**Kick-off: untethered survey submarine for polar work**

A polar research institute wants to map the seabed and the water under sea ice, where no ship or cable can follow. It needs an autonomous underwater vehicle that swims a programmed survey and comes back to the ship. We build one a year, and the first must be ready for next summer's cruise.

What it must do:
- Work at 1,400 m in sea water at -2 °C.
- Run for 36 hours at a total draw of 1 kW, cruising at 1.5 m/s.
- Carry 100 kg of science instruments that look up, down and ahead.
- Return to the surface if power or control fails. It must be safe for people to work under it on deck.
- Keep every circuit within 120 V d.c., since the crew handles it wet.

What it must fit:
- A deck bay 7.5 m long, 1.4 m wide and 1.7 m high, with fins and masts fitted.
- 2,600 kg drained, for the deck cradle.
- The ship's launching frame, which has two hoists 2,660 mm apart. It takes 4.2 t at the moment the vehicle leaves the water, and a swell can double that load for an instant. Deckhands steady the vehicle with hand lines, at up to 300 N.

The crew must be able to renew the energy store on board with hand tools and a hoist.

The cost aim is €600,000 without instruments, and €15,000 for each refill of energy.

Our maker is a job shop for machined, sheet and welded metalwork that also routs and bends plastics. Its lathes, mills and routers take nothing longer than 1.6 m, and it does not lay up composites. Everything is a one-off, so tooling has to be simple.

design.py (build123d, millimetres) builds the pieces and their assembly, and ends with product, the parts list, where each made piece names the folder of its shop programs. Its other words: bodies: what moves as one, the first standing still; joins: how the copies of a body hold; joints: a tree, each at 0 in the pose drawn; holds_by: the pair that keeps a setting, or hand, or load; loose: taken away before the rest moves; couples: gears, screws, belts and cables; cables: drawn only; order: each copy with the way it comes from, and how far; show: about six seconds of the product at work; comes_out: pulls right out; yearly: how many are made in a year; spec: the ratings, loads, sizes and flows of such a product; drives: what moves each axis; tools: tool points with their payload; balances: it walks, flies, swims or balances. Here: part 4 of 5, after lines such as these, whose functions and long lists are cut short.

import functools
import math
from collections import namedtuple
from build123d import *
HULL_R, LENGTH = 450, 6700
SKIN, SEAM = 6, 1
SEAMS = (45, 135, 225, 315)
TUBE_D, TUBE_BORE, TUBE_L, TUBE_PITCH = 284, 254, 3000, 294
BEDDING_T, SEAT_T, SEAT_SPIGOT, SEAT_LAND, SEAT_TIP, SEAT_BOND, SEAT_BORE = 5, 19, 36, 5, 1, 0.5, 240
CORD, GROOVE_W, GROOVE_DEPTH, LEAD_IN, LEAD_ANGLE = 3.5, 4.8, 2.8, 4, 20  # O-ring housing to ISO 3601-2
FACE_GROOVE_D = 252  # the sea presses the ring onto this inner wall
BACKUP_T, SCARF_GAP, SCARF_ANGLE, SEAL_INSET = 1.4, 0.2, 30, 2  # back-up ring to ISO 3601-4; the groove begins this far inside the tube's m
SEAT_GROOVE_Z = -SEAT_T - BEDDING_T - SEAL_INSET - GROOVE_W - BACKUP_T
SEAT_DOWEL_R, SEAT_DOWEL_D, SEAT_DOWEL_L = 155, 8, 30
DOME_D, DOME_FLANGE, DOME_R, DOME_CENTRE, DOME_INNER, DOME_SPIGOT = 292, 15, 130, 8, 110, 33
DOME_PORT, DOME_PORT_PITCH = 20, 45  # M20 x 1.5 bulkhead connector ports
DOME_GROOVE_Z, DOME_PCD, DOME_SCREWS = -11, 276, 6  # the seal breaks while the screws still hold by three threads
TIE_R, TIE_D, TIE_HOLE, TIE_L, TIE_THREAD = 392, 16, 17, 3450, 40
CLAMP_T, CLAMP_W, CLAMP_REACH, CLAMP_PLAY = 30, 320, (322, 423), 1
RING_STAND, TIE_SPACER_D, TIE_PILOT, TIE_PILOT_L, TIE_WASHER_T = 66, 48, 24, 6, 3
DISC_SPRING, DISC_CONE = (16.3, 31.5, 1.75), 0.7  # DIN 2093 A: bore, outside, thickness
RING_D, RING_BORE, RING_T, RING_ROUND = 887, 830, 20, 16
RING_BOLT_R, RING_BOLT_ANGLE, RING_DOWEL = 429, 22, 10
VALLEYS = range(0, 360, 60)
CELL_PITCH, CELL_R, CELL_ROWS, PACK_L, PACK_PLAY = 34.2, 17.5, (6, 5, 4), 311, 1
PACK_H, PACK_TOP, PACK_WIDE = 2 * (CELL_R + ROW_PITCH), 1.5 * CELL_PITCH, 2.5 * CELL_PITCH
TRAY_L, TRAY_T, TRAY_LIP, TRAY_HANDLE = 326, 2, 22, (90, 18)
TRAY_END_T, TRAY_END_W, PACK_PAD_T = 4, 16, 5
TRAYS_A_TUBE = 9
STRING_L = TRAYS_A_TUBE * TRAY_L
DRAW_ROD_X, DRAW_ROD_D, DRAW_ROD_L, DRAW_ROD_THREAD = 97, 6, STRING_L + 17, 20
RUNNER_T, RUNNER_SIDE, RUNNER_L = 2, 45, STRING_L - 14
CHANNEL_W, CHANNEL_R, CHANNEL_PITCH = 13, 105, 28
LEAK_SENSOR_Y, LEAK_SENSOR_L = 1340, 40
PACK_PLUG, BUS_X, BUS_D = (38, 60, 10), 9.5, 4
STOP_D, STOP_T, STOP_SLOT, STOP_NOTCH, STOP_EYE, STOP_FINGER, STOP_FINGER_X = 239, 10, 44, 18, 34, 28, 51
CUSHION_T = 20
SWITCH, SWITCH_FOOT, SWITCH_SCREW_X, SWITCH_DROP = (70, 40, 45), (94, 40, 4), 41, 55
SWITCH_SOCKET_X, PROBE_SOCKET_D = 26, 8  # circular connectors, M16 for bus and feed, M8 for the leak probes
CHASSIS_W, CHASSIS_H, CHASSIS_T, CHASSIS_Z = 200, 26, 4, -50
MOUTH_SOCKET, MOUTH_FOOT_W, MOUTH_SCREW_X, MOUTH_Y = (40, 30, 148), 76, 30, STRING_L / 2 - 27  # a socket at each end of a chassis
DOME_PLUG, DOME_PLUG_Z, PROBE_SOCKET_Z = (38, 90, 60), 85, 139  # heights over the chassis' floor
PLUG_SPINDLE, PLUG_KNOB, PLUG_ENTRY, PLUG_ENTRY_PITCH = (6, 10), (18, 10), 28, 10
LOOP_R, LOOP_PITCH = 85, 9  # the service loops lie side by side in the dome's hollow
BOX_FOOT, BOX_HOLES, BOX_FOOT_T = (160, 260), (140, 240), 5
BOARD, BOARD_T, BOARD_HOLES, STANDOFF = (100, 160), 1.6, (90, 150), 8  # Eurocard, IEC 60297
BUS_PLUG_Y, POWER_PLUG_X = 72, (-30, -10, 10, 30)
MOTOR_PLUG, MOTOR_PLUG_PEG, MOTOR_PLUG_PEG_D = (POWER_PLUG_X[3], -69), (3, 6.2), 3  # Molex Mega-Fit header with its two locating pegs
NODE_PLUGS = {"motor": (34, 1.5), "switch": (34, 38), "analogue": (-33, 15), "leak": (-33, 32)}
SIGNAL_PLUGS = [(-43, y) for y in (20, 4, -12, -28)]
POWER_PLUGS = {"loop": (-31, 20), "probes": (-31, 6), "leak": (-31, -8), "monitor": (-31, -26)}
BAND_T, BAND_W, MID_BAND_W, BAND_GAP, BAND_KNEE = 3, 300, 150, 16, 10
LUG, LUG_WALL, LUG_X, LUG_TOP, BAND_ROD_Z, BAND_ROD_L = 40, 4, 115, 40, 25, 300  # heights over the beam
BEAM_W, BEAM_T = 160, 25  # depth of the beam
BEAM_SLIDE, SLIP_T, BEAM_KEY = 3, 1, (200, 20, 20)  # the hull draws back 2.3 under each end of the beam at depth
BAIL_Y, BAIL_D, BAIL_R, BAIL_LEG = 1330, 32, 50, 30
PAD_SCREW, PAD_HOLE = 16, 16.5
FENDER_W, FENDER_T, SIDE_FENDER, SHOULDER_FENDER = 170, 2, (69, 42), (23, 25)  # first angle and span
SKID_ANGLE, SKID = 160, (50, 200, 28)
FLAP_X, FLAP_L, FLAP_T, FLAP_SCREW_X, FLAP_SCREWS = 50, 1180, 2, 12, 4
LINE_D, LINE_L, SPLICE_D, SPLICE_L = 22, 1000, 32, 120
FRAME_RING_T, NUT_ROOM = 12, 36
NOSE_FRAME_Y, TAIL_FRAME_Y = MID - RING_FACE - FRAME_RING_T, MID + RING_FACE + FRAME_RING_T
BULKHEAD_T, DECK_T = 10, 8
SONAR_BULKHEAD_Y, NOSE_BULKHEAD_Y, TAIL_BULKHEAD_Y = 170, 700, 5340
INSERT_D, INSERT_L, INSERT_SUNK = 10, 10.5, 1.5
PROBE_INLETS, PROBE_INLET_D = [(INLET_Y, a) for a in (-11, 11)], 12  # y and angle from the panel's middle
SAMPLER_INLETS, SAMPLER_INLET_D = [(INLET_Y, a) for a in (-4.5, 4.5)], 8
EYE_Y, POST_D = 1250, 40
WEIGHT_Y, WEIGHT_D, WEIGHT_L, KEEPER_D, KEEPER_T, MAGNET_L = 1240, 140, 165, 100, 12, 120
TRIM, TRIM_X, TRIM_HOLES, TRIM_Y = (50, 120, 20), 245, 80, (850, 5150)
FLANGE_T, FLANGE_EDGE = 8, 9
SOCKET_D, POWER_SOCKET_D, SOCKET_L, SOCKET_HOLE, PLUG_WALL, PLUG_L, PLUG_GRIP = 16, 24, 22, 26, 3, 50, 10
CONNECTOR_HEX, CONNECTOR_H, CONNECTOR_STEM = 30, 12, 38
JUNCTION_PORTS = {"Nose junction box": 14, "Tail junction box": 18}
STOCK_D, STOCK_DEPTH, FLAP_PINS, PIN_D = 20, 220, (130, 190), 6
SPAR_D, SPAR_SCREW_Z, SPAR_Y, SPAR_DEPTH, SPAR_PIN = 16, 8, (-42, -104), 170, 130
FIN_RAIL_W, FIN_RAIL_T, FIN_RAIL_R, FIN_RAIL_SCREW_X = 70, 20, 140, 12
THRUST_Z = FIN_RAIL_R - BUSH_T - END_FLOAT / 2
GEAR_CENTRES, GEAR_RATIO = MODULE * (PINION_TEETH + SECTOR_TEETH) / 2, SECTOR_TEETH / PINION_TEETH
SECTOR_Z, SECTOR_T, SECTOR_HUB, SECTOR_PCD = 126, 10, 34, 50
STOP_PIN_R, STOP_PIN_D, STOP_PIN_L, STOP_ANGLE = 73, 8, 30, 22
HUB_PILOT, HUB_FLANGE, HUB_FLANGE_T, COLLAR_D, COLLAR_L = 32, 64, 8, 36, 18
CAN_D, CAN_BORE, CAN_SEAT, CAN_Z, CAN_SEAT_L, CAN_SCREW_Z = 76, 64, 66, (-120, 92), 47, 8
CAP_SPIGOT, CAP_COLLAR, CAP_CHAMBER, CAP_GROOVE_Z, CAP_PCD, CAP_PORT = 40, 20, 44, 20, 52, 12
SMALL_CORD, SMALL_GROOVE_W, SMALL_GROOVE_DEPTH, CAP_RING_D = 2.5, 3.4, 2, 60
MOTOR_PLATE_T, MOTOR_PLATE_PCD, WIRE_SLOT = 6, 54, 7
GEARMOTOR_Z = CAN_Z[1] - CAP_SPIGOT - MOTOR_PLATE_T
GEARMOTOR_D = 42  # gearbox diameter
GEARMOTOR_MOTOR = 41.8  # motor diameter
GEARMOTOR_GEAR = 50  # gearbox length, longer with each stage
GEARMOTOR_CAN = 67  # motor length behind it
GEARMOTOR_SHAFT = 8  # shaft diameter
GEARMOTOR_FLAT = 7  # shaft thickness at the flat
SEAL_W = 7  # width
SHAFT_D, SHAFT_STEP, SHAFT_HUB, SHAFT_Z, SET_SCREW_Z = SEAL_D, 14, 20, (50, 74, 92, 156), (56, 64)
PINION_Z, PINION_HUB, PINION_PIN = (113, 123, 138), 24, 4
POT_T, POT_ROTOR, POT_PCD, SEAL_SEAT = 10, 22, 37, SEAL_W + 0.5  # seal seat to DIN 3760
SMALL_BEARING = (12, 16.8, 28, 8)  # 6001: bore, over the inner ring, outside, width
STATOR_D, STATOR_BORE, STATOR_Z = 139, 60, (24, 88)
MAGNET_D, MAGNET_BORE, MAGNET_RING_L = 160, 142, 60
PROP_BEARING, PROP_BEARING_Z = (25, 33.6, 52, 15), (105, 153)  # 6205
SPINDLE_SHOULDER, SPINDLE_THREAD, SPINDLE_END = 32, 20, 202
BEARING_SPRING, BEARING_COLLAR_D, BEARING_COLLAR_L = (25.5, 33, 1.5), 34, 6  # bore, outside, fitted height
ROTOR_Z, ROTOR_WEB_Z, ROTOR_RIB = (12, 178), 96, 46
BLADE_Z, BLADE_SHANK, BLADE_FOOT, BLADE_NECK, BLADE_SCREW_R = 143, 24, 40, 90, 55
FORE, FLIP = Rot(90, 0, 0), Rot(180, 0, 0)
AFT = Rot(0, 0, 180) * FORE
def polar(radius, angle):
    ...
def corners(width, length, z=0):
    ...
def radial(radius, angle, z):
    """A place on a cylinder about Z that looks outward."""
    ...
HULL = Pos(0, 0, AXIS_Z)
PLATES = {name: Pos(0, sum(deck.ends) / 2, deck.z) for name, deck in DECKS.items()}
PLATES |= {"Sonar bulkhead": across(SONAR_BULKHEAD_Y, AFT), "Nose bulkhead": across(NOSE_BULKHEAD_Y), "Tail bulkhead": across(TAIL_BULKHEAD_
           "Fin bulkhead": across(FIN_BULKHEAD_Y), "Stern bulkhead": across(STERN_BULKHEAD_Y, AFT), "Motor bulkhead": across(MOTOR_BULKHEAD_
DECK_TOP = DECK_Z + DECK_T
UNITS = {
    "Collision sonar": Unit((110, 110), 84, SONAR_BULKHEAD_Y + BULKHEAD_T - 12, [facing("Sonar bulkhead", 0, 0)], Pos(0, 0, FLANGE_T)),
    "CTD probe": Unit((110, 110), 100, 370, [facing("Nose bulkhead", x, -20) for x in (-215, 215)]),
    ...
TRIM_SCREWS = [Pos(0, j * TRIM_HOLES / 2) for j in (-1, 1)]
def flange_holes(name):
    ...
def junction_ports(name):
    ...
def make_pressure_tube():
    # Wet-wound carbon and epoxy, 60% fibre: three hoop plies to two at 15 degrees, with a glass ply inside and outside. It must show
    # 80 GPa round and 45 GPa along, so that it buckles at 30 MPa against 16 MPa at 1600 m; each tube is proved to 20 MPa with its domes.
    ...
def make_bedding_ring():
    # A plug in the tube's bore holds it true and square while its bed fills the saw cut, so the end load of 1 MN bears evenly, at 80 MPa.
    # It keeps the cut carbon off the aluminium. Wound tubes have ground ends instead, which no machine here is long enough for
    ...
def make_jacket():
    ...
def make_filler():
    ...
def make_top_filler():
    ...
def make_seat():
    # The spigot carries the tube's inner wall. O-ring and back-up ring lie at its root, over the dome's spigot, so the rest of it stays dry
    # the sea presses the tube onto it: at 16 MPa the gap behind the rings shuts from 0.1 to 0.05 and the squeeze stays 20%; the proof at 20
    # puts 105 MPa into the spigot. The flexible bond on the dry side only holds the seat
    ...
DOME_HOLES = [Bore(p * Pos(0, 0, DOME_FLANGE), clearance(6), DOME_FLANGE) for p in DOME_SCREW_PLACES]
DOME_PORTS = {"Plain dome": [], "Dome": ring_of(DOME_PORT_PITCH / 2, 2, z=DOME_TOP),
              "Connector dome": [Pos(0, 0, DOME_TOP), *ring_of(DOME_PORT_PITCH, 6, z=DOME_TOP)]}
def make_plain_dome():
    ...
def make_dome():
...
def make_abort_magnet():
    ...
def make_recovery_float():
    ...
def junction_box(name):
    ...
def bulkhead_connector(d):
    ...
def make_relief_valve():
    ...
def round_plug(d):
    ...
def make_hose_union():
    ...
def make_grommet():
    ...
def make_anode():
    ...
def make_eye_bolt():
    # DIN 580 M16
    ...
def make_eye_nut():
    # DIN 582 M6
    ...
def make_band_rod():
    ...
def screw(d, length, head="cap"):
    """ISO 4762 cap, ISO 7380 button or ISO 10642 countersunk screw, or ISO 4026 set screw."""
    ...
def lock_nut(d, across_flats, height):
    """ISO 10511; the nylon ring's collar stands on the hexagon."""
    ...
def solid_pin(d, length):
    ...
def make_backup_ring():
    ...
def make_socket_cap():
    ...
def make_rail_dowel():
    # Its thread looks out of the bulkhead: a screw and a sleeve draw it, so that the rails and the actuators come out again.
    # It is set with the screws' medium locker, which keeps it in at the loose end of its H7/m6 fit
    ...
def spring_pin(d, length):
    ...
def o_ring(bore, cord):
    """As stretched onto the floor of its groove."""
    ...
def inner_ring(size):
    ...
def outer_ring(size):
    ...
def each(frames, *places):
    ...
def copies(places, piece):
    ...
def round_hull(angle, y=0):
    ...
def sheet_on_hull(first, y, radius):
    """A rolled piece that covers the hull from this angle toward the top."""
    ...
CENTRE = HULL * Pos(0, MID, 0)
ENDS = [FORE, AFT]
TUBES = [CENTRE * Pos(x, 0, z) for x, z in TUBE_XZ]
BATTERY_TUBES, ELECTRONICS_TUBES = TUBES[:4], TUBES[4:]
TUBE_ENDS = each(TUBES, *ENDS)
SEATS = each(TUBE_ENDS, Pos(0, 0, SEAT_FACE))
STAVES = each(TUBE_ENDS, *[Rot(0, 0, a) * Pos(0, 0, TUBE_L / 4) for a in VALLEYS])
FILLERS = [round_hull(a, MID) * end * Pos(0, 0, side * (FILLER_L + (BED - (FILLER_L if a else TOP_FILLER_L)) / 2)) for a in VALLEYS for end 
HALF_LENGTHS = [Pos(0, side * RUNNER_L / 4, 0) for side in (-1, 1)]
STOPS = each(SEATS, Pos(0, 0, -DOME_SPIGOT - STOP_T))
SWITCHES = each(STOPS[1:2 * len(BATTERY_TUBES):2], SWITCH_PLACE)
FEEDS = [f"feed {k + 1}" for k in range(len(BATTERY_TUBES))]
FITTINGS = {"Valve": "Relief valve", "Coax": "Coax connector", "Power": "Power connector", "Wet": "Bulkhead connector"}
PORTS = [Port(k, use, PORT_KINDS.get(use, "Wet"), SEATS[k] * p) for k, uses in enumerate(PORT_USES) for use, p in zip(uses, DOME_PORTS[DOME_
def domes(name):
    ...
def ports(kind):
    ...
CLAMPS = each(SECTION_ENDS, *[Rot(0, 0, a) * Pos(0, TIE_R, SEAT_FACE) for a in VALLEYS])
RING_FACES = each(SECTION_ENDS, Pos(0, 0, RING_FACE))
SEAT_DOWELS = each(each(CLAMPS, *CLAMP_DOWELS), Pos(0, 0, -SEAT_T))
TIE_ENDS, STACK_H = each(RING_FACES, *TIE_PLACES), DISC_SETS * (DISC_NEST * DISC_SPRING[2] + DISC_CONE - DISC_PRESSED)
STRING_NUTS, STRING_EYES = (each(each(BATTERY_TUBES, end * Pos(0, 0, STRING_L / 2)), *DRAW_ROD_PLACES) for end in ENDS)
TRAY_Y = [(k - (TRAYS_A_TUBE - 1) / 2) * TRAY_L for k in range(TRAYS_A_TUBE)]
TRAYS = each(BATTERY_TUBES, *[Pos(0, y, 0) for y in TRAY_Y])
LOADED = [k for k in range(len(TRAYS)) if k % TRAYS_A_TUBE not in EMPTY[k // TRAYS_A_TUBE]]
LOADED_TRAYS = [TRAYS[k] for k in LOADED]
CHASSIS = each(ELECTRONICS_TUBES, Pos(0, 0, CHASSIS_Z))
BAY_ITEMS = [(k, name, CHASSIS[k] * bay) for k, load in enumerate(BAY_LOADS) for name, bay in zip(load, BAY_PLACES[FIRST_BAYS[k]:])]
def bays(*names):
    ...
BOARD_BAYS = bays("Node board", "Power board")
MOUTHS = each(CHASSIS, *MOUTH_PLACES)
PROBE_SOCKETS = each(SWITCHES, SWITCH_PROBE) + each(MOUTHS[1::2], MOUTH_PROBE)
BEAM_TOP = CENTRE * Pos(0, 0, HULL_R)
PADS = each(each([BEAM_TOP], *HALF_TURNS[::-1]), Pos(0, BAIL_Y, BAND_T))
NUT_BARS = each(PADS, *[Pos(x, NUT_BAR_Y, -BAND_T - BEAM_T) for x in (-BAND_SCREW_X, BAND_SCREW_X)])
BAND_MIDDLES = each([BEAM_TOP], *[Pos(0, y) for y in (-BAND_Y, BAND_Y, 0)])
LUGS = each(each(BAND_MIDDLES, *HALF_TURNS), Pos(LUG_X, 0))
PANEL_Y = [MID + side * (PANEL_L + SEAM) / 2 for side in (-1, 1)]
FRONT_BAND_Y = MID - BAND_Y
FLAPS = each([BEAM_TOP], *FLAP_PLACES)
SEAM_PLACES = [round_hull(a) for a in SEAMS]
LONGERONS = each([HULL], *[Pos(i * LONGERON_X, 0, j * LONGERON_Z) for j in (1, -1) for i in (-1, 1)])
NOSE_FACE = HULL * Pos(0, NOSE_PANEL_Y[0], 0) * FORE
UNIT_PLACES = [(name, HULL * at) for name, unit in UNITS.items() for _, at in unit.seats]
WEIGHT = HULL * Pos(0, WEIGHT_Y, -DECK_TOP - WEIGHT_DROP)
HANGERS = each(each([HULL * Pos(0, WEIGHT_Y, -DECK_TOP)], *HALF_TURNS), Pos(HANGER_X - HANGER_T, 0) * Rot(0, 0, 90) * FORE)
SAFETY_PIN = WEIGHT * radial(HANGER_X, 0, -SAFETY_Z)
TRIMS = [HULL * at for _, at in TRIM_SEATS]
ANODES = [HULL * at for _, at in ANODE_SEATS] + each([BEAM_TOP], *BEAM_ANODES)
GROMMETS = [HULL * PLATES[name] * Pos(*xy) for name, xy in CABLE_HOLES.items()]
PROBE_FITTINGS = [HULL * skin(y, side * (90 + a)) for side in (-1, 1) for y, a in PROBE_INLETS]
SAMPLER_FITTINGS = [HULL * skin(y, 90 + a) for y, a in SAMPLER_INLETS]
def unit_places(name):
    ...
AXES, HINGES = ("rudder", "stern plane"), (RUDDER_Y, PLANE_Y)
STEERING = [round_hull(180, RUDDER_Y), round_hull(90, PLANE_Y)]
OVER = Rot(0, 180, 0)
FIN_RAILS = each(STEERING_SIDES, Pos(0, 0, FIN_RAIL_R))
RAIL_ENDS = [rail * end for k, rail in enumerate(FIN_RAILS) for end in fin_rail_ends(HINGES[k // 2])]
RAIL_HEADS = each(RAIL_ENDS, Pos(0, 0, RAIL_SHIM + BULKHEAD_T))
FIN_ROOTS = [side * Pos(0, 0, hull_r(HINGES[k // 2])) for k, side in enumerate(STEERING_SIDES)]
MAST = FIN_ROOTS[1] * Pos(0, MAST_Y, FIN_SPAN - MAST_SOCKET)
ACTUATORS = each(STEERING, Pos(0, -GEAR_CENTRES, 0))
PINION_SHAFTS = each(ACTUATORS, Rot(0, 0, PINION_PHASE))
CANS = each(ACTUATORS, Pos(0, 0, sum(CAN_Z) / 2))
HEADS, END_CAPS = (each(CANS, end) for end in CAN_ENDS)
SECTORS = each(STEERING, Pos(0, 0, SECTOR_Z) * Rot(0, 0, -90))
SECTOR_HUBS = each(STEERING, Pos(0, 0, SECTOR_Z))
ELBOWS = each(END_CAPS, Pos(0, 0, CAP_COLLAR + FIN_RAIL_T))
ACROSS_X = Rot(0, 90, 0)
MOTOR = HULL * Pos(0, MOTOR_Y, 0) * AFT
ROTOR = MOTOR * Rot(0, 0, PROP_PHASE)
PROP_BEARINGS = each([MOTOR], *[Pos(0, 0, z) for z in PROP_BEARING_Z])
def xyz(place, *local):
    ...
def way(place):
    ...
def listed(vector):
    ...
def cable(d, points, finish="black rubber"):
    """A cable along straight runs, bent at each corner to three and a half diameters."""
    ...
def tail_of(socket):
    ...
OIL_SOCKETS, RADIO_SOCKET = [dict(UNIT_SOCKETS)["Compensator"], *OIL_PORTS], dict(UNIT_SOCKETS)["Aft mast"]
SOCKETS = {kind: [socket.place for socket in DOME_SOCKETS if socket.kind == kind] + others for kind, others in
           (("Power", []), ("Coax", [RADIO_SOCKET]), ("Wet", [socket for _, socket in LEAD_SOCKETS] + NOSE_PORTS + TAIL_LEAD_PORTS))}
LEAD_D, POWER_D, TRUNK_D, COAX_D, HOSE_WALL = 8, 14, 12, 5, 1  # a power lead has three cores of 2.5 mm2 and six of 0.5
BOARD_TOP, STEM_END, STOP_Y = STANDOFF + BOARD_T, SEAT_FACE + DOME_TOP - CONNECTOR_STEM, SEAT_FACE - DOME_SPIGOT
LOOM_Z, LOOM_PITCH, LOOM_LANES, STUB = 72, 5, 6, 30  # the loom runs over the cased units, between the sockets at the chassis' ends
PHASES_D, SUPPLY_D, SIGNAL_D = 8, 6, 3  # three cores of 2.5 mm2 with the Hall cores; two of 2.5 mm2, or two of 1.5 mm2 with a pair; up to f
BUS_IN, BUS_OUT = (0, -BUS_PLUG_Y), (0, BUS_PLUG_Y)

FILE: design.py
# The leads along each chassis. An end is the contacts that a dome's port or the leak probes have in a socket at the chassis' end,
# or a unit's number with a place on a board or on a case's fore (-1) or aft (1) plug
WIRING = (
    [*[(SUPPLY_D, feed, (6, x, BUS_PLUG_Y)) for feed, x in zip(FEEDS, POWER_PLUG_X)], *[(SIGNAL_D, feed, (6, *plug)) for feed, plug in zip(FEEDS, SIGNAL_PLUGS)],
     *[(SUPPLY_D, (6, x, -BUS_PLUG_Y), (n, -10, 1)) for n, x in enumerate(POWER_PLUG_X[:3])],
     (SUPPLY_D, (0, 0, -1), "control rail"), (SUPPLY_D, (1, 0, -1), "science rail"), (SUPPLY_D, (2, 10, 1), "sensor rail"),
     (SUPPLY_D, (6, *MOTOR_PLUG), (5, 10, 1)), (SUPPLY_D, (5, -10, -1), (4, -10, 1)), (PHASES_D, (4, 10, 1), "motor"),
     (SUPPLY_D, "control rail", (3, *BUS_IN)), (SIGNAL_D, (3, *BUS_OUT), (4, 0, -1)), (SIGNAL_D, (3, *NODE_PLUGS["switch"]), (5, 10, -1)),
     (SIGNAL_D, (3, *NODE_PLUGS["analogue"]), (6, *POWER_PLUGS["monitor"])), (SIGNAL_D, (3, *NODE_PLUGS["leak"]), (6, *POWER_PLUGS["leak"])),
     (SIGNAL_D, "sensor rail", (6, *POWER_PLUGS["loop"])), (SIGNAL_D, "probes", (6, *POWER_PLUGS["probes"]))],
    [(SUPPLY_D, "control rail", (0, *BUS_IN)), (SUPPLY_D, (0, *BUS_OUT), (1, *BUS_IN)), (SUPPLY_D, (1, *BUS_OUT), (2, 0, -1)), (SUPPLY_D, (2, 0, 1), (3, *BUS_IN)),
     (SUPPLY_D, (3, *BUS_OUT), (4, *BUS_IN)), (SUPPLY_D, (4, *BUS_OUT), (5, 0, -1)), (SUPPLY_D, (5, -10, 1), (6, -10, -1)), (SUPPLY_D, (6, -10, 1), "network"),
     (COAX_D, (5, 10, 1), "satellite"), (COAX_D, (6, 10, 1), "radio"), (SIGNAL_D, (6, 0, 1), (7, 0, -1)), *[(SIGNAL_D, (8, x, -1), (7, x, 1)) for x in (-3, 3)],
     (SIGNAL_D, (7, 10, -1), "nose control"), (SIGNAL_D, (7, 10, 1), "standby"), (SIGNAL_D, (7, -10, 1), "standby"),
     *[(SIGNAL_D, (n, *NODE_PLUGS["switch"]), "nose control") for n in (0, 1)], (SIGNAL_D, "probes", (0, *NODE_PLUGS["leak"])),
     *[(SIGNAL_D, (n, *NODE_PLUGS[plug]), axis) for n, axis in zip((3, 4), AXES) for plug in ("motor", "analogue")]],
    [(SUPPLY_D, "science rail", (0, 10, -1)), (SUPPLY_D, (0, 10, 1), (1, 10, -1)), (SUPPLY_D, (1, 0, 1), (2, *BUS_IN)), (SUPPLY_D, (3, 0, 1), "tail science"),
     (SUPPLY_D, (0, -10, -1), "nose science"), (SUPPLY_D, (0, -10, 1), "tail science"), (SIGNAL_D, "probes", (2, *NODE_PLUGS["leak"])),
     (SUPPLY_D, (2, *BUS_OUT), (3, 0, -1)), (SUPPLY_D, (3, -10, -1), "nose science")],
)
PROBE_Z = (CHANNEL_W - TUBE_BORE) / 2
PROBE_LEAD = [(0, LEAK_SENSOR_Y + LEAK_SENSOR_L, PROBE_Z), (0, LEAK_SENSOR_Y + LEAK_SENSOR_L + 15, PROBE_Z), (0, RUNNER_L / 2 - 30, -CHANNEL_R - 5),
              (0, RUNNER_L / 2 + 3, -CHANNEL_R - 5), (0, STOP_Y - STOP_T / 2, 10 - DOME_INNER), (0, STOP_Y + SWITCH[2] / 2, 10 - DOME_INNER)]


TAIL_D = {"Power": PHASES_D, "Wet": SUPPLY_D, "Coax": COAX_D}
PLUG_ENTRIES = [MOUTH_FACE * Pos(0, PLUG_ENTRY) * p for p in GridLocations(PLUG_ENTRY_PITCH, PLUG_ENTRY_PITCH, 3, 2).local_locations]
# Each wired port of the electronics tubes: its number in its dome, and its contacts on the face of the chassis' socket
DOME_TAILS = [(port, n, mouth * PLUG_ENTRIES[n]) for seat, mouth in enumerate(MOUTHS, 2 * len(BATTERY_TUBES))
              for n, port in enumerate(p for p in PORTS if p.seat == seat and p.kind != "Valve")]


def service_loop(port, layer, end):
    """From a connector's stem round the dome's hollow to a plug: 0.4 m of slack, so the dome comes right out before it is unplugged."""
    seat, stem = SEATS[port.seat], xyz(port.place, 0, 0, -CONNECTOR_STEM)
    (x, y, z), (u, v, _) = (xyz(seat.inverse(), *point) for point in (stem, end))
    first, sense = math.degrees(math.atan2(round(y), round(x))), 1 if x > -1 else -1
    bends = [(x, y), *(polar(LOOP_R, first + sense * a) for a in range(60, 360, 60)), (u, v)]
    return [stem, *(xyz(seat, *bend, z - STUB - layer * LOOP_PITCH) for bend in bends), end]


def loom_end(k, end, lane):
    """From a terminal in an electronics tube up to its lane; a lead to the next bay has none."""
    tube = ELECTRONICS_TUBES[k]
    if isinstance(end, str):
        number = len(BATTERY_TUBES) + k
        contacts = PROBE_SOCKETS[number] if end == "probes" else next(at for port, _, at in DOME_TAILS if port.seat // 2 == number and port.use == end)
        points = [xyz(contacts, 0, 0, -MOUTH_SOCKET[1] - back) for back in (0, STUB / 2, 2 * STUB)]
        return [*points[:2], Vector(points[2].X, points[2].Y, tube.position.Z + lane)]
    (name, bay), (x, y) = [item[1:] for item in BAY_ITEMS if item[0] == k][end[0]], end[1:]
    points = [xyz(bay, x, y * (BOXES[name][1] / 2 + BOX_PLUG_L + out), BOX_PLUG_Z) if name in BOXES else xyz(bay, x, y, BOARD_TOP + out) for out in (0, STUB)]
    return points + [Vector(points[1].X, points[1].Y, tube.position.Z + lane)] if lane else points


def chassis_leads():
    leads = []
    for k, wiring in enumerate(WIRING):
        for n, (d, a, b) in enumerate(wiring):
            neighbours = isinstance(a, tuple) and isinstance(b, tuple) and abs(a[0] - b[0]) == 1
            lane = None if neighbours else LOOM_Z + LOOM_PITCH * (n % LOOM_LANES)
            leads.append(cable(d, loom_end(k, a, lane) + loom_end(k, b, lane)[::-1], "blue plastic" if d == SIGNAL_D else "grey plastic"))
    leads += [cable(TAIL_D[port.kind], service_loop(port, n, xyz(contacts, 0, 0, DOME_PLUG[2])), "grey plastic") for port, n, contacts in DOME_TAILS]
    return leads


def probe_leads():
    """From the aft probe through the end stop's notch, and round the switch or the dome's plug to a plug of their own."""
    leads = []
    for tube, socket in zip(TUBES, PROBE_SOCKETS):
        knee = tail_of(socket) + way(socket) * STUB / 2
        beside = xyz(tube, -STOP_FINGER_X, PROBE_LEAD[-1][1], 20 - DOME_INNER)
        leads.append(cable(SIGNAL_D, [*(xyz(tube, *p) for p in PROBE_LEAD), beside, Vector(beside.X, knee.Y, knee.Z), knee, tail_of(socket)], "blue plastic"))
    return leads


def battery_leads():
    bus_z = PACK_H + PACK_PLUG[2] / 2
    pair = [(0, -PACK_L / 2 - 1.5, -CELL_R), (0, -TRAY_L / 2, CELL_R), (0, -TRAY_L / 2, bus_z), (0, -PACK_PLUG[1] / 2, bus_z)]
    leads = [cable(SIGNAL_D, [xyz(tray, *p) for p in pair], "red plastic") for tray in LOADED_TRAYS]  # from the lower pack to the pair's plug
    for k, (tube, switch) in enumerate(zip(BATTERY_TUBES, SWITCHES)):
        first = TRAY_Y[min(n % TRAYS_A_TUBE for n in LOADED if n // TRAYS_A_TUBE == k)]
        (_, y, z), feed = tail_of(switch * BUS_SOCKET) - tube.position, tail_of(switch * FEED_SOCKET)
        leads += [cable(BUS_D, [xyz(tube, *p) for p in ((x, first, bus_z), (x, y, bus_z), (x / 4, y, z))], finish) for x, finish in ((-BUS_X, "red plastic"), (BUS_X, "black plastic"))]
        port = next(p for p in PORTS if p.use == FEEDS[k])
        leads.append(cable(TAIL_D[port.kind], [*service_loop(port, 0, feed + Vector(0, 0, STUB)), feed], "grey plastic"))
    return leads


def dry_cables():
    out = chassis_leads() + battery_leads() + probe_leads()
    out += [cable(SIGNAL_D, [xyz(tube, 0, y, PROBE_Z) for y in (-LEAK_SENSOR_Y, LEAK_SENSOR_Y)], "blue plastic") for tube in TUBES]
    for actuator in ACTUATORS:
        terminals, port = GEARMOTOR_Z - GEARMOTOR_GEAR - GEARMOTOR_CAN - 6, -FIN_RAIL_TOP + 12
        out += [cable(2, [xyz(actuator, *p) for p in ((x, 0, terminals), (x, 0, terminals - 8), (x / 7, 0, CAN_Z[0] + 6), (x / 7, 0, port))], finish)
                for x, finish in ((-GEARMOTOR_MOTOR / 3, "red plastic"), (GEARMOTOR_MOTOR / 3, "black plastic"))]
        beside = GEARMOTOR_D / 2 + 3
        run = [(0, 18, CAN_Z[1] - POT_T), (0, 19, GEARMOTOR_Z + 10), (0, beside, GEARMOTOR_Z - 2), (0, beside, terminals + 7), (0, 12, terminals - 6), (0, 2, CAN_Z[0] + 6), (0, 2, port)]
        out.append(cable(2, [xyz(actuator, *p) for p in run], "grey plastic"))
    return out


def lift_lines():
    """Each line is thicker where it is spliced to its bail."""
    top = BAIL_LEG + BAIL_R + BAIL_D / 2
    return [cable(d, [xyz(pad, 0, 0, top), xyz(pad, 0, 0, top + length)], "#2a2a2a plastic") for pad in PADS for d, length in ((LINE_D, LINE_L), (SPLICE_D, SPLICE_L))]


if __name__ == "__main__":
    assembly = Compound(children=[
        *copies(each(TUBES, FORE), make_pressure_tube()),  # Pressure tube
        *copies(STAVES, make_jacket()),  # Jacket
        *copies(FILLERS[:4], make_top_filler()),  # Top filler
        *copies(FILLERS[4:], make_filler()),  # Filler
        *copies(SEATS, make_seat()),  # Seat
        *copies(each(SEATS, Pos(0, 0, -SEAT_T)), make_bedding_ring()),  # Bedding ring
        *copies(each(SEATS, Pos(0, 0, SEAT_GROOVE_Z + BACKUP_T + GROOVE_W / 2)), o_ring(TUBE_BORE - 2 * GROOVE_DEPTH, CORD)),  # Seat O-ring
        *copies(each(SEATS, Pos(0, 0, SEAT_GROOVE_Z)), make_backup_ring()),  # Back-up ring
        *copies(each(SEATS, Pos(0, 0, -GROOVE_DEPTH / 2)), o_ring(FACE_GROOVE_D, CORD)),  # Face O-ring
        *copies(domes("Plain dome"), make_plain_dome()),  # Plain dome
        *copies(domes("Dome"), make_dome()),  # Dome
        *copies(domes("Connector dome"), make_connector_dome()),  # Connector dome
        *copies(each(SEATS, Pos(0, 0, DOME_GROOVE_Z + GROOVE_W / 2)), o_ring(SEAT_BORE - 2 * GROOVE_DEPTH, CORD)),  # Spigot O-ring
        *copies(each(SEATS, *[b.at for b in DOME_HOLES]), screw(6, 25)),  # Dome screw
        *copies(ports("Wet"), bulkhead_connector(SOCKET_D)),  # Bulkhead connector
        *copies(ports("Power"), bulkhead_connector(POWER_SOCKET_D)),  # Power connector
        *copies(ports("Coax"), bulkhead_connector(SOCKET_D)),  # Coax connector
        *copies(ports("Valve"), make_relief_valve()),  # Relief valve
        *copies(STOPS, make_end_stop()),  # End stop
        *copies(each(STOPS, Pos(0, 0, -CUSHION_T)), make_end_cushion()),  # End cushion
        *copies(SWITCHES, make_tube_switch()),  # Tube switch
        *copies(each(each(SWITCHES, *SWITCH_SCREWS), Pos(0, 0, SWITCH_FOOT[2])), screw(4, 12)),  # Switch screw
        *copies(each(each(SWITCHES, FEED_SOCKET, BUS_SOCKET), Pos(0, 0, SOCKET_L)), round_plug(SOCKET_D)),  # Switch plug
        *copies(each(PROBE_SOCKETS, Pos(0, 0, SOCKET_L)), round_plug(PROBE_SOCKET_D)),  # Probe plug
        *copies(each(MOUTHS[::2], MOUTH_PROBE * Pos(0, 0, SOCKET_L)), make_socket_cap()),  # Socket cap
        *copies(each(each(BATTERY_TUBES, *HALF_LENGTHS), FORE), make_liner()),  # Liner
        *copies(each(each(BATTERY_TUBES, *HALF_LENGTHS), FORE), make_liner_roof()),  # Liner roof
        *copies(each(BATTERY_TUBES, Pos(0, 0, -PACK_H - TRAY_T - RUNNER_T)), make_runner()),  # Runner
        *copies(each(TUBE_ENDS, Pos(0, 0, LEAK_SENSOR_Y)), make_leak_sensor()),  # Leak sensor
        *copies(each(TRAYS, Pos(0, 0, -PACK_H - TRAY_T)), make_tray()),  # Tray
        *copies(each(each(TRAYS, *ENDS), Pos(0, 0, TRAY_L / 2 - TRAY_END_T)), make_tray_end()),  # Tray end
        *copies(each(each(LOADED_TRAYS, *ENDS), Pos(0, 0, TRAY_L / 2 - TRAY_END_T - PACK_PAD_T)), make_pack_pad()),  # Pack pad
        *copies(each(STRING_NUTS, Pos(0, 0, -STRING_L / 2)), make_draw_rod()),  # Draw rod
        *copies(STRING_NUTS, lock_nut(DRAW_ROD_D, 10, 5.2)),  # Draw nut
        *copies(STRING_EYES, make_eye_nut()),  # Eye nut
        *copies(each(LOADED_TRAYS, OVER * FORE, FORE), make_battery_pack()),  # Battery pack
        *copies(each(LOADED_TRAYS, Pos(0, 0, PACK_H)), make_pack_plug()),  # Pack plug
        *copies(each(each(ELECTRONICS_TUBES, *HALF_LENGTHS), *ENDS), make_chassis_rail()),  # Chassis rail
        *copies(CHASSIS, make_chassis()),  # Chassis
        *copies(each(BOARD_BAYS, *corners(*BOARD_HOLES, -CHASSIS_T)), sleeve(3, 4.2, CHASSIS_T + STANDOFF)),  # Standoff
        *copies(each(bays("Node board"), Pos(0, 0, STANDOFF)), make_node_board()),  # Node board
        *copies(each(bays("Power board"), Pos(0, 0, STANDOFF)), make_power_board()),  # Power board
        *copies(each(BOARD_BAYS, *corners(*BOARD_HOLES, STANDOFF + BOARD_T)), screw(3, 8)),  # Board screw
        *copies(bays("Converter"), cased_unit("Converter")),  # Converter
        *copies(bays("Motor controller"), cased_unit("Motor controller")),  # Motor controller
        *copies(bays("Contactor"), cased_unit("Contactor")),  # Contactor
        *copies(bays("Computer"), cased_unit("Computer")),  # Computer
        *copies(bays("Sonar processor"), cased_unit("Sonar processor")),  # Sonar processor
        *copies(bays("Profiler transceiver"), cased_unit("Profiler transceiver")),  # Profiler transceiver
        *copies(bays("Emergency battery"), cased_unit("Emergency battery")),  # Emergency battery
        *copies(bays("Satellite receiver"), cased_unit("Satellite receiver")),  # Satellite receiver
        *copies(bays("Radio modem"), cased_unit("Radio modem")),  # Radio modem
        *copies(bays("Changeover"), cased_unit("Changeover")),  # Changeover
        *copies(each(bays(*BOXES), *corners(*BOX_HOLES, BOX_FOOT_T)), screw(4, 10)),  # Chassis screw
        *copies(MOUTHS, make_chassis_socket()),  # Chassis socket
        *copies(each(each(MOUTHS, *MOUTH_SCREWS), Pos(0, 0, BOX_FOOT_T)), screw(4, 10)),  # Socket screw
        *copies(each(MOUTHS, MOUTH_FACE), make_dome_plug()),  # Dome plug
        *copies(each([CENTRE * FORE], *[Rot(0, 0, a) * Pos(0, TIE_R) for a in VALLEYS]), make_tie_rod()),  # Tie rod
        *copies(SEAT_DOWELS, solid_pin(SEAT_DOWEL_D, SEAT_DOWEL_L)),  # Seat dowel
        *copies(CLAMPS, make_tie_clamp()),  # Tie clamp
        *copies(each(CLAMPS, Pos(0, 0, CLAMP_T)), make_tie_spacer()),  # Tie spacer
        *copies(each(RING_FACES, Pos(0, 0, -RING_T)), make_section_ring()),  # Section ring
        *copies(TIE_ENDS, sleeve(TIE_HOLE, 30, TIE_WASHER_T)),  # Tie washer
        *copies(each(TIE_ENDS, Pos(0, 0, TIE_WASHER_T)), sleeve(*DISC_SPRING[:2], STACK_H)),  # Disc spring stack
        *copies(each(TIE_ENDS, Pos(0, 0, TIE_WASHER_T + STACK_H)), lock_nut(TIE_D, 24, 14.8)),  # Tie nut
        *copies(each(each(RING_FACES, *RING_DOWELS[::2]), Pos(0, 0, -RING_T)), solid_pin(RING_DOWEL, 30)),  # Ring dowel
        *copies(each(each([BEAM_TOP], *HALF_TURNS[::-1]), Pos(0, 0, -BEAM_T - SLIP_T)), make_slip_sheet()),  # Slip sheet
        BEAM_TOP * make_lift_beam(),  # Lift beam-1
        BEAM_TOP * Pos(0, 0, -BEAM_T) * make_beam_key(),  # Beam key-1
        *copies(each([BEAM_TOP * Pos(0, 0, -BEAM_T)], *[b.at for b in KEY_HOLES]), screw(8, 35)),  # Key screw
        *copies(NUT_BARS, make_nut_bar()),  # Nut bar
        *copies([sheet_on_hull(a - SEAM_ANGLE / 2, y, HULL_R) for y in PANEL_Y for a in VALLEYS[2:]], make_centre_panel()),  # Centre panel
        *copies([sheet_on_hull(a, y, HULL_R) for y in PANEL_Y for a in (60 - SEAM_ANGLE / 2, -BEAM_ANGLE)], make_shoulder_panel()),  # Shoulder panel
        *copies(each(each([BEAM_TOP], *HALF_TURNS[::-1]), Pos(BAND_GAP / 2, BAND_Y)), make_end_band()),  # End band
        BEAM_TOP * Pos(BAND_GAP / 2, 0) * make_middle_band(),  # Middle band-1
        *copies(LUGS, make_band_lug()),  # Band lug
        *copies(each(BAND_MIDDLES, radial(BAND_ROD_L / 2, 0, BAND_ROD_Z)), make_band_rod()),  # Band rod
        *copies(each(LUGS, LUG_HOLES[0].at), lock_nut(10, 16, 8.4)),  # Band nut
        *copies([sheet_on_hull(a, FRONT_BAND_Y, HULL_R + BAND_T + FENDER_T) for a in (sum(SIDE_FENDER), -SIDE_FENDER[0])], make_side_fender()),  # Side fender
        *copies([sheet_on_hull(a, FRONT_BAND_Y, HULL_R + BAND_T + FENDER_T) for a in (sum(SHOULDER_FENDER), -SHOULDER_FENDER[0])], make_shoulder_fender()),  # Shoulder fender
        *copies([round_hull(side * SKID_ANGLE, FRONT_BAND_Y) * Pos(0, 0, HULL_R + BAND_T - 2) * FORE for side in (-1, 1)], make_skid()),  # Skid
        *copies(PADS, make_lift_pad()),  # Lift pad
        *copies(PADS, make_lift_bail()),  # Lift bail
        *copies(each(PADS, *[b.at for b in PAD_HOLES]), screw(PAD_SCREW, 65)),  # Pad screw
        *copies(each([BEAM_TOP * Pos(0, 0, BAND_T)], *MID_SCREWS), screw(8, 16, "button")),  # Band screw
        *copies(FLAPS, make_line_flap()),  # Line flap
        *copies(each(FLAPS, *[Pos(FLAP_SCREW_X, y, FLAP_T) for y in FLAP_HOLE_Y]), screw(6, 12, "button")),  # Line flap screw

        *copies(RING_FACES, make_frame_ring()),  # Frame ring
        *copies(each(each(RING_FACES, *RING_BOLTS), Pos(0, 0, FRAME_RING_T)), screw(10, 30)),  # Ring bolt
        *copies(each(LONGERONS, Pos(0, NOSE_FRAME_Y, 0) * FORE), make_nose_longeron()),  # Nose longeron
        *copies(each(LONGERONS, Pos(0, TAIL_FRAME_Y, 0) * AFT), make_tail_longeron()),  # Tail longeron
        HULL * PLATES["Sonar bulkhead"] * make_sonar_bulkhead(),  # Sonar bulkhead-1
        HULL * PLATES["Nose bulkhead"] * make_nose_bulkhead(),  # Nose bulkhead-1
        HULL * PLATES["Tail bulkhead"] * make_tail_bulkhead(),  # Tail bulkhead-1
        HULL * PLATES["Fin bulkhead"] * make_fin_bulkhead(),  # Fin bulkhead-1
        HULL * PLATES["Stern bulkhead"] * make_stern_bulkhead(),  # Stern bulkhead-1

        HULL * PLATES["Motor bulkhead"] * make_motor_bulkhead(),  # Motor bulkhead-1
        HULL * PLATES["Nose upper deck"] * make_nose_upper_deck(),  # Nose upper deck-1
        HULL * PLATES["Nose lower deck"] * make_nose_lower_deck(),  # Nose lower deck-1
        HULL * PLATES["Tail upper deck"] * make_tail_upper_deck(),  # Tail upper deck-1
        HULL * PLATES["Tail lower deck"] * make_tail_lower_deck(),  # Tail lower deck-1
        HULL * PLATES["Receiver deck"] * make_receiver_deck(),  # Receiver deck-1
        HULL * PLATES["Navigator deck"] * make_navigator_deck(),  # Navigator deck-1
        *copies(SEAM_PLACES, make_nose_rail()),  # Nose rail
        *copies(SEAM_PLACES, make_tail_rail()),  # Tail rail
        *copies(each(each(SEAM_PLACES, *HATCH_SCREWS), Pos(0, 0, -SKIN - INSERT_SUNK - INSERT_L)), sleeve(6, INSERT_D, INSERT_L)),  # Thread insert
        HULL * Pos(0, SONAR_BULKHEAD_Y, 0) * FORE * make_sonar_shroud(),  # Sonar shroud-1
        NOSE_FACE * Pos(0, 0, -BULKHEAD_T) * make_backing_ring(),  # Backing ring-1
        HULL * Pos(0, EYE_Y, DECK_TOP) * make_eye_post(),  # Eye post-1
        *copies(HANGERS, make_pin_hanger()),  # Pin hanger
        HULL * Pos(0, EYE_Y, DECK_TOP + POST_L) * make_eye_bolt(),  # Eye bolt-1

        *copies(unit_places("Collision sonar"), make_collision_sonar()),  # Collision sonar
        *copies(unit_places("CTD probe"), make_ctd_probe()),  # CTD probe
        *copies(unit_places("Water sampler"), make_water_sampler()),  # Water sampler
        *copies(unit_places("Homing receiver"), instrument("Homing receiver")),  # Homing receiver
        *copies(unit_places("Multibeam transmitter"), instrument("Multibeam transmitter")),  # Multibeam transmitter
        *copies(unit_places("Fore mast"), make_fore_mast()),  # Fore mast
        *copies(unit_places("Flasher"), make_flasher()),  # Flasher
        *copies(unit_places("Profiler"), instrument("Profiler")),  # Profiler
        *copies(unit_places("Abort magnet"), make_abort_magnet()),  # Abort magnet
        *copies(unit_places("Recovery float"), make_recovery_float()),  # Recovery float
        *copies(unit_places("Nose junction box"), junction_box("Nose junction box")),  # Nose junction box
        *copies(unit_places("Isolator"), make_isolator()),  # Isolator
        *copies(unit_places("Aft mast"), make_aft_mast()),  # Aft mast
        *copies(unit_places("Upward profiler"), instrument("Upward profiler")),  # Upward profiler
        *copies(unit_places("Tail beacon"), make_tail_beacon()),  # Tail beacon
        *copies(unit_places("Camera"), instrument("Camera")),  # Camera
        *copies(unit_places("Modem"), instrument("Modem")),  # Modem
        *copies(unit_places("Multibeam receiver"), instrument("Multibeam receiver")),  # Multibeam receiver
        *copies(unit_places("Navigator"), make_navigator()),  # Navigator
        *copies(unit_places("Depth sensor"), instrument("Depth sensor")),  # Depth sensor
        *copies(unit_places("Compensator"), instrument("Compensator")),  # Compensator
        *copies(unit_places("Tail junction box"), junction_box("Tail junction box")),  # Tail junction box
        *copies([place * p * Pos(0, 0, FLANGE_T) for name, place in UNIT_PLACES for p in flange_holes(name)], screw(6, 16)),  # Flange screw
        *copies(each(SOCKETS["Wet"], Pos(0, 0, SOCKET_L)), round_plug(SOCKET_D)),  # Wet plug
        *copies(each(SOCKETS["Power"], Pos(0, 0, SOCKET_L)), round_plug(POWER_SOCKET_D)),  # Power plug
        *copies(each(SOCKETS["Coax"], Pos(0, 0, SOCKET_L)), round_plug(SOCKET_D)),  # Coax plug
        *copies(each(OIL_SOCKETS, Pos(0, 0, SOCKET_L)), make_hose_union()),  # Hose union
        *copies(GROMMETS, make_grommet()),  # Bulkhead grommet
        *copies(TRIMS, make_trim_weight()),  # Trim weight
        *copies(ANODES, make_anode()),  # Anode
        *copies(each(each(TRIMS, *TRIM_SCREWS) + ANODES, Pos(0, 0, TRIM[2])), screw(8, 30)),  # Trim screw
        WEIGHT * Rot(0, 0, 90) * make_abort_weight(),  # Abort weight-1
        WEIGHT * make_keeper(),  # Keeper-1
        WEIGHT * KEEPER_HOLES[0].at * screw(10, 35),  # Keeper screw-1
        WEIGHT * Pos(0, 0, KEEPER_T) * make_keeper_shim(),  # Keeper shim-1
        SAFETY_PIN * make_safety_pin(),  # Safety pin-1
        SAFETY_PIN * make_safety_ring(),  # Safety ring-1

        round_hull(-SEAMS[0]) * make_nose_top_panel(),  # Nose top panel-1
        round_hull(SEAMS[0]) * make_nose_port_panel(),  # Nose port panel-1
        round_hull(SEAMS[1]) * make_nose_belly_panel(),  # Nose belly panel-1
        round_hull(SEAMS[2]) * make_nose_starboard_panel(),  # Nose starboard panel-1
        *copies(PROBE_FITTINGS, skin_fitting(PROBE_INLET_D)),  # Probe fitting
        *copies(SAMPLER_FITTINGS, skin_fitting(SAMPLER_INLET_D)),  # Sampler fitting
        round_hull(-SEAMS[0]) * make_top_hatch(),  # Top hatch-1
        *copies(SEAM_PLACES[::2], make_side_hatch()),  # Side hatch
        round_hull(SEAMS[1]) * make_belly_hatch(),  # Belly hatch-1
        *copies(each(SEAM_PLACES, *HATCH_SCREWS), screw(6, 20, "countersunk")),  # Hatch screw
        round_hull(-SEAMS[0]) * make_tail_top_panel(),  # Tail top panel-1
        *copies(SEAM_PLACES[::2], make_tail_side_panel()),  # Tail side panel
        round_hull(SEAMS[1]) * make_tail_belly_panel(),  # Tail belly panel-1
        HULL * make_nose_window(),  # Nose window-1
        HULL * make_tail_window(),  # Tail window-1
        *copies(SEAM_PLACES, make_seam_strip()),  # Seam strip
        *copies(each(SEAM_PLACES, *STRIP_SCREWS), screw(6, 20, "button")),  # Strip screw
        *copies(each(SEAM_PLACES, *TAIL_SCREWS), screw(6, 20, "countersunk")),  # Panel screw
        NOSE_FACE * make_nose_port(),  # Nose port-1
        *copies(each([NOSE_FACE], *[b.at for b in PORT_HOLES]), screw(5, 16, "button")),  # Port screw

        *copies(FIN_RAILS[:2], make_rudder_rail()),  # Rudder rail
        *copies(FIN_RAILS[2:], make_plane_rail()),  # Plane rail
        *copies(RAIL_ENDS, make_rail_shim()),  # Rail shim
        *copies(each(each(RAIL_HEADS, *FIN_RAIL_DOWELS), FLIP), make_rail_dowel()),  # Rail dowel
        *copies(each(RAIL_HEADS, *FIN_RAIL_SCREWS), screw(8, 25)),  # Rail screw
        *copies(FIN_RAILS, make_stock_bush()),  # Stock bush
        *copies(each(FIN_RAILS[::2], Pos(0, -GEAR_CENTRES)), make_pinion_bush()),  # Pinion bush
        *copies(each(FIN_RAILS[::2], Pos(0, -STOP_PIN_R, SECTOR_Z - FIN_RAIL_R)), solid_pin(STOP_PIN_D, STOP_PIN_L)),  # Stop pin
        STEERING[0] * make_rudder_stock(),  # Rudder stock-1
        STEERING[1] * make_plane_stock(),  # Plane stock-1
        *copies(SECTORS, make_sector()),  # Sector
        *copies(SECTOR_HUBS, make_sector_hub()),  # Sector hub
        *copies(each(each(SECTOR_HUBS, *SECTOR_SCREWS), Pos(0, 0, -HUB_FLANGE_T) * FLIP), screw(6, 16)),  # Sector screw
        *copies(each(STEERING, Pos(0, 0, -THRUST_Z)), make_stock_collar()),  # Stock collar
        *copies(each(STEERING, *[Pos(0, 0, z) * ACROSS_X for z in (HUB_PIN_Z, COLLAR_PIN_Z)]), spring_pin(PIN_D, 30)),  # Hub pin
        *copies(each(FIN_RAILS, *[Pos(0, y) for y in SPAR_Y]), make_spar()),  # Spar
        *copies(each(FIN_RAILS, *SPAR_SCREWS), screw(5, 35)),  # Spar screw
        FIN_ROOTS[0] * make_fin(),  # Lower fin-1
        FIN_ROOTS[1] * make_mast_fin(),  # Mast fin-1
        *copies(FIN_ROOTS[2:], make_fin()),  # Side fin
        *copies(FIN_ROOTS[:2], make_flap()),  # Rudder flap
        *copies(FIN_ROOTS[2:], make_flap()),  # Plane flap
        *copies(each(FIN_ROOTS, *[Pos(0, y, z) * ACROSS_X for y, z in ((SPAR_Y[0], SPAR_PIN), *((0, z) for z in FLAP_PINS))]), spring_pin(PIN_D, 30)),  # Fin pin
        MAST * make_fin_mast(),  # Fin mast-1
        MAST * MAST_TOP * make_fin_antenna(),  # Fin antenna-1

        *copies(CANS, make_actuator_can()),  # Actuator can
        *copies(HEADS, make_actuator_head()),  # Actuator head
        *copies(END_CAPS, make_actuator_end_cap()),  # Actuator end cap
        *copies(each(each(CANS, *CAN_ENDS), Pos(0, 0, -CAP_GROOVE_Z - SMALL_GROOVE_W / 2)), o_ring(CAN_SEAT - 2 * SMALL_GROOVE_DEPTH, SMALL_CORD)),  # Cap O-ring
        *copies(each(CANS, *[b.at for b in CAN_HOLES]), screw(4, 10, "countersunk")),  # Can screw
        *copies(each(CANS, *BLEED_PLACES), screw(5, 6, "button")),  # Bleed screw
        *copies(each(ACTUATORS, Pos(0, 0, GEARMOTOR_Z)), make_motor_plate()),  # Motor plate
        *copies(each(ACTUATORS, Pos(0, 0, GEARMOTOR_Z)), make_gearmotor_gearbox()),  # Gearbox
        *copies(each(ACTUATORS, Pos(0, 0, GEARMOTOR_Z)), make_gearmotor_motor()),  # Fin motor
        *copies(each(PINION_SHAFTS, Pos(0, 0, GEARMOTOR_Z)), make_gearmotor_shaft()),  # Gearmotor shaft
        *copies(each(ACTUATORS, *[p * Pos(0, 0, GEARMOTOR_Z + MOTOR_PLATE_T) for p in GEARMOTOR_SCREWS]), screw(4, 12)),  # Gearmotor screw
        *copies(each(ACTUATORS, *[p * Pos(0, 0, GEARMOTOR_Z) * FLIP for p in PLATE_SCREWS]), screw(4, 12)),  # Plate screw
        *copies(PINION_SHAFTS, make_output_shaft()),  # Output shaft
        *copies(each(PINION_SHAFTS, *[radial(GEARMOTOR_FLAT - GEARMOTOR_SHAFT / 2 + 6, 0, z) for z in SET_SCREW_Z]), screw(5, 6, "set")),  # Set screw
        *copies(each(HEADS, Pos(0, 0, -POT_T)), make_potentiometer()),  # Potentiometer
        *copies(each(HEADS, Pos(0, 0, -POT_T)), make_potentiometer_rotor()),  # Potentiometer rotor
        *copies(each(HEADS, *[p * Pos(0, 0, -POT_T) * FLIP for p in POT_SCREWS]), screw(3, 16)),  # Potentiometer screw
        *copies(HEADS, inner_ring(SMALL_BEARING)),  # Shaft bearing inner
        *copies(HEADS, outer_ring(SMALL_BEARING)),  # Shaft bearing outer
        *copies(each(HEADS, Pos(0, 0, CAP_COLLAR - SEAL_SEAT + SEAL_W) * FLIP), make_seal_seal()),  # Shaft seal
        *copies(PINION_SHAFTS, make_pinion()),  # Pinion
        *copies(each(PINION_SHAFTS, Pos(0, 0, PINION_PIN_Z) * ACROSS_X), spring_pin(PINION_PIN, PINION_HUB)),  # Pinion pin
        *copies(each(ELBOWS, *CAP_SCREWS), screw(6, 30)),  # Actuator screw
        *copies(ELBOWS, make_hose_elbow()),  # Hose elbow

        MOTOR * make_spindle(),  # Spindle-1
        *copies(each([MOTOR], *[p * Pos(0, 0, -BULKHEAD_T) * FLIP for p in SPINDLE_SCREWS]), screw(8, 20)),  # Spindle screw
        MOTOR * make_stator(),  # Stator-1
        ROTOR * Pos(0, 0, STATOR_Z[1] - MAGNET_RING_L) * make_magnet_ring(),  # Magnet ring-1
        ROTOR * make_rotor_hub(),  # Rotor hub-1
        *copies(PROP_BEARINGS, inner_ring(PROP_BEARING)),  # Rotor bearing inner
        *copies(PROP_BEARINGS, outer_ring(PROP_BEARING)),  # Rotor bearing outer
        PROP_BEARINGS[1] * Pos(0, 0, PROP_BEARING[3]) * sleeve(*BEARING_SPRING),  # Bearing spring-1
        MOTOR * Pos(0, 0, JOURNAL_END) * make_bearing_collar(),  # Bearing collar-1
        MOTOR * Pos(0, 0, JOURNAL_END + BEARING_COLLAR_L) * lock_nut(SPINDLE_THREAD, 30, 18),  # Spindle nut-1
        *copies([ROTOR * radial(0, a, BLADE_Z) for a in BLADE_ANGLES], make_blade()),  # Blade
        ROTOR * make_spinner(),  # Spinner-1
        *copies(each([ROTOR * Pos(0, 0, ROTOR_Z[1])], *BLADE_SCREWS), screw(6, 60)),  # Blade screw
        *copies(each([ROTOR], *SPINNER_SCREWS), screw(4, 20, "countersunk")),  # Spinner screw
    ])


# ---------------------------------------------------------------- pieces, joins and order

ALU, SHEET_ALU, STEEL, ACETAL = "aluminium 6061-T6", "aluminium 5052-H32", "stainless steel 316", "acetal (POM)"
YELLOW, RUST, DARK, BRIGHT, GREY = "#f2b90f plastic", "#8f4f24 plastic", "#25262a plastic", "stainless steel", "#5c6066 anodised aluminium"
BLACK_ANODISED = "#2b2d33 anodised aluminium"


def named(name, *numbers):
    return [f"{name}-{n + 1}" for n in numbers]


def run(name, count, block=0):
    """The copies of a piece that belong to one of several like groups."""
    return named(name, *range(block * count, (block + 1) * count))


def made(material, finish, *names):
    return {name: {"folder": name.lower().replace(" ", "_"), "material": material, "finish": finish} for name in names}


def stainless(size):
    return {"bought": size, "material": STEEL, "finish": BRIGHT}


def thread(male, d, pitch, place, first, last):
    return {"male": male, "d": d, "pitch": pitch, "from": listed(xyz(place, 0, 0, first)), "to": listed(xyz(place, 0, 0, last))}


def socket_threads(*places, d=SOCKET_D, pitch=1.5):
    return [thread(True, d, pitch, place, SOCKET_L, SOCKET_L - PLUG_GRIP - 2) for place in places]


def bought(name, material, finish, grams, **more):
    return {"bought": name, "material": material, "finish": finish, "grams": grams, **more}


def wet_unit(name, sold_as, kg, finish=DARK):
    sockets = junction_ports(name) if name in JUNCTION_PORTS else [UNITS[name].socket]
    return {name: bought(sold_as, "aluminium", finish, 1000 * kg, threads=socket_threads(*sockets))}


def connector_pair(kind, contacts, d, grams):
    threads = [thread(True, DOME_PORT, 1.5, Pos(), 0, -CONNECTOR_STEM), *socket_threads(Pos(0, 0, CONNECTOR_H), d=d)]
    return {FITTINGS[kind]: bought(f"keyed underwater bulkhead connector with face seal, M20 x 1.5, {contacts}", STEEL, BRIGHT, 110 + grams, threads=threads),
            f"{kind} plug": bought(f"keyed underwater cable plug with locking sleeve, {contacts}", "PA6", "#a8231c plastic", grams, threads=[thread(False, d, 1.5, Pos(), 0, -PLUG_GRIP)])}


GEARMOTOR = "planetary gear motor 42 mm, 24 V, 60 rpm, 5 N m"
POTENTIOMETER = "hollow-shaft servo potentiometer 10k, 340 degrees, bore 14"
DETENT_PIN = "detent pin 10 x 180 with ring, stainless, 47 kN double shear"
MODULAR_CONNECTOR = "keyed, touch-proof modular connector, 14 contacts 250 V 25 A, 40 for signals and 2 coaxial"
TORQUE_MOTOR = "frameless outer-rotor torque motor 160 x 64, potted, 100 V, 16 N m at 8 A, Hall sensors"
PIECES = {
    "Pressure tube": bought("wound carbon and epoxy tube 284 x 254 x 3000, 60% fibre, three hoop plies to two at 15 degrees, a glass ply inside and outside, "
                            "80 GPa round and 45 GPa along, sawn ends", "carbon fibre and epoxy", "#1c1c1e plastic", 59000),
    **made("phenolic laminate", RUST, "Bedding ring"),
    **made("foam", "#c9c2b4 plastic", "Jacket"),
    **made("foam", "#e6a817 plastic", "Filler", "Top filler"),
    **made("foam", "#8d9096 plastic", "Liner", "Liner roof", "End cushion", "Pack pad"),
    **made(ALU, "#a9a59c anodised aluminium", "Seat"),
    **made(ALU, GREY, *DOME_PORTS, "Actuator can", "Actuator head", "Actuator end cap", "Motor plate", "Rudder rail", "Plane rail"),
    **made(ALU, "aluminium", "Tie clamp", "Tie spacer", "Section ring", "Nose port", "Frame ring", "Nose longeron", "Tail longeron", "Sonar shroud",
           "Backing ring", "Eye post", "Pin hanger", *PLATES),
    **made("aluminium 6063-T6", "aluminium", "Nose rail", "Tail rail"),
    **made("aluminium 6063-T6", BLACK_ANODISED, "Seam strip", "Fin mast"),
    **made(ALU, BLACK_ANODISED, "Rotor hub", "Blade"),
    **made(ALU, "#5c6066 paint", "Lift beam"),
    **made(SHEET_ALU, "aluminium", "Chassis", "Rail shim"),
    **made(STEEL, "#2b2d33 paint", "End band", "Middle band", "Band lug", "Draw rod"),
    **made(STEEL, BRIGHT, "Tie rod", "Lift pad", "Lift bail", "Trim weight", "Rudder stock", "Plane stock", "Spar", "Sector", "Sector hub", "Stock collar",
           "Output shaft", "Spindle", "Bearing collar", "Nut bar"),
    **made("phosphor bronze", "bronze", "Pinion"),
    **made("mild steel S235", "dark grey paint", "Abort weight", "Keeper"),
    **made("PET", "white plastic", "Keeper shim"),
    **made("PET", "#b9b48a plastic", "Tray", "Tray end", "Runner", "End stop"),
    **made(ACETAL, "white plastic", "Pinion bush", "Stock bush"),
    **made(ACETAL, DARK, "Spinner"),
    **made("PVC", "grey plastic", "Chassis rail"),
    **made("PVC", DARK, "Skid"),
    **made("PET", YELLOW, "Centre panel", "Shoulder panel", *PANEL_HOLES),
    **made("ASA", "#d9dade plastic", "Nose window", "Tail window", "Side fender", "Shoulder fender"),
    **made("ASA", DARK, "Line flap"),
    **made("PVC", RUST, "Mast fin"),
    "Lower fin": {"folder": "fin", "material": "PVC", "finish": RUST},
    "Side fin": {"folder": "fin", "material": "PVC", "finish": YELLOW},
    "Rudder flap": {"folder": "flap", "material": "PVC", "finish": RUST},
    "Plane flap": {"folder": "flap", "material": "PVC", "finish": YELLOW},
    **made("FR4", "green plastic", "Node board", "Power board"),
    **made(ALU, GREY, "Beam key"),
    **made("PET", "white plastic", "Slip sheet"),

    "Battery pack": bought("alkaline battery pack, 70 LR20 cells, 105 V, with slow fuse, diode and thermal switch", "steel", "#35558f plastic", 9800),
    "Pack plug": bought("push-in bus connector, 2 poles, 250 V, 20 A", "PA6", "red plastic", 30),
    "Leak sensor": bought("leak and temperature probe, 1-Wire, potted", "PVC", DARK, 10),
    "Tube switch": bought("fused DC relay module, two poles, 250 V 10 A, coil 24 V 0.5 W, with keyed sockets for bus, feed and probes", "PA6", DARK, 150,
                          threads=socket_threads(FEED_SOCKET, BUS_SOCKET) + socket_threads(SWITCH_PROBE, d=PROBE_SOCKET_D, pitch=1)),
    "Switch plug": bought("keyed, touch-proof circular plug M16, 2 contacts 250 V 16 A and 4 for signals", "PA6", DARK, 25, threads=[thread(False, SOCKET_D, 1.5, Pos(), 0, -PLUG_GRIP)]),
    "Probe plug": bought("keyed circular plug M8, 3 contacts, 60 V 3 A", "PA6", DARK, 8, threads=[thread(False, PROBE_SOCKET_D, 1, Pos(), 0, -PLUG_GRIP)]),
    "Socket cap": bought("screw cap for an unused M8 socket", "PA6", DARK, 2, threads=[thread(False, PROBE_SOCKET_D, 1, Pos(), 0, -PLUG_GRIP)]),
    "Chassis socket": bought(f"socket of a {MODULAR_CONNECTOR}, in a foot housing with an M8 socket", "PA6", DARK, 220,
                             threads=[thread(False, PLUG_SPINDLE[0], 1, MOUTH_FACE, 0, -PLUG_SPINDLE[1] - 2), *socket_threads(MOUTH_PROBE, d=PROBE_SOCKET_D, pitch=1)]),
    "Dome plug": bought(f"plug of a {MODULAR_CONNECTOR}, with locking spindle", "PA6", "grey plastic", 200, threads=[thread(True, PLUG_SPINDLE[0], 1, Pos(), 0, -PLUG_SPINDLE[1])]),
    "Converter": bought("isolated DC-DC converter, 66 to 160 V in, 24 V 12 A out", "aluminium", BLACK_ANODISED, 2200),
    "Motor controller": bought("brushless motor controller, 160 V, 20 A, Hall inputs, soft start, isolated RS-485", "aluminium", BLACK_ANODISED, 2800),
    "Contactor": bought("DC contactor with precharge, 150 V 50 A, coil 24 V 0.3 A", "PA6", DARK, 900),
    "Computer": bought("PC/104 computer with logger and RS-485, 24 V 20 W", "aluminium", GREY, 3000),
    "Sonar processor": bought("multibeam processing unit, 24 V 100 W", "aluminium", GREY, 5000),
    "Profiler transceiver": bought("sub-bottom chirp transmitter and receiver with logger and RS-485, 2 to 16 kHz, 200 W pulses, 24 V 30 W", "aluminium", GREY, 2000),
    "Satellite receiver": bought("satellite navigation receiver with RS-485 and antenna supply, 24 V 3 W", "aluminium", GREY, 500),
    "Radio modem": bought("UHF radio modem with RS-485, 24 V 10 W", "aluminium", GREY, 700),
    "Emergency battery": bought("alkaline standby battery, 24 V 15 Ah, fused", "steel", DARK, 2800),
    "Changeover": bought("solid-state DC priority changeover, two inputs 24 V 3 A, three fused outlets, remote off", "PA6", DARK, 300),
    **wet_unit("Collision sonar", "forward echo sounder, 120 kHz, 24 V 10 W", 2.5, "black rubber"),
    **wet_unit("CTD probe", "pumped conductivity, temperature and depth probe, 24 V 6 W", 7, "white plastic"),
    **wet_unit("Water sampler", "multi-port water sampler, 24 V 10 W", 25, "white plastic"),
    **wet_unit("Homing receiver", "acoustic homing receiver, 24 V 3 W", 4),
    **wet_unit("Multibeam transmitter", "multibeam transmit transducer, 200 kHz", 22),
    **wet_unit("Fore mast", "submersible satellite beacon with pressure switch, 24 V 2 W", 2.5, "#3d4147 plastic"),
    **wet_unit("Flasher", "submersible xenon flasher with pressure switch, 24 V 2 W", 0.8, "white plastic"),
    **wet_unit("Profiler", "sub-bottom profiler transducer, 2 to 16 kHz", 24),
    **wet_unit("Abort magnet", "potted holding electromagnet, 24 V 0.4 A, 1200 N across a gap of 0.3 mm", 6),
    **wet_unit("Recovery float", "pop-out recovery float with line and 24 V release", 6, YELLOW),
    **wet_unit("Nose junction box", "self-compensating oil-filled junction box, 14 keyed ports of 8 contacts, 250 V 5 A", 5, "grey plastic"),
    **wet_unit("Isolator", "deck isolating switch with shorting plug, two poles, 250 V 5 A", 0.8),
    **wet_unit("Aft mast", "submersible radio antenna", 1.2),
    **wet_unit("Upward profiler", "Doppler current profiler, 300 kHz, 24 V 20 W", 13, YELLOW),
    **wet_unit("Tail beacon", "submersible satellite beacon with whip and pressure switch, 24 V 2 W", 1),
    **wet_unit("Camera", "deep-sea still camera with flash, 24 V 15 W", 4),
    **wet_unit("Modem", "acoustic modem and transponder, 24 V 20 W", 5),
    **wet_unit("Multibeam receiver", "multibeam receive transducer, 200 kHz", 14),
    **wet_unit("Navigator", "fibre-optic inertial navigator with 150 kHz Doppler log, 24 V 40 W", 32),
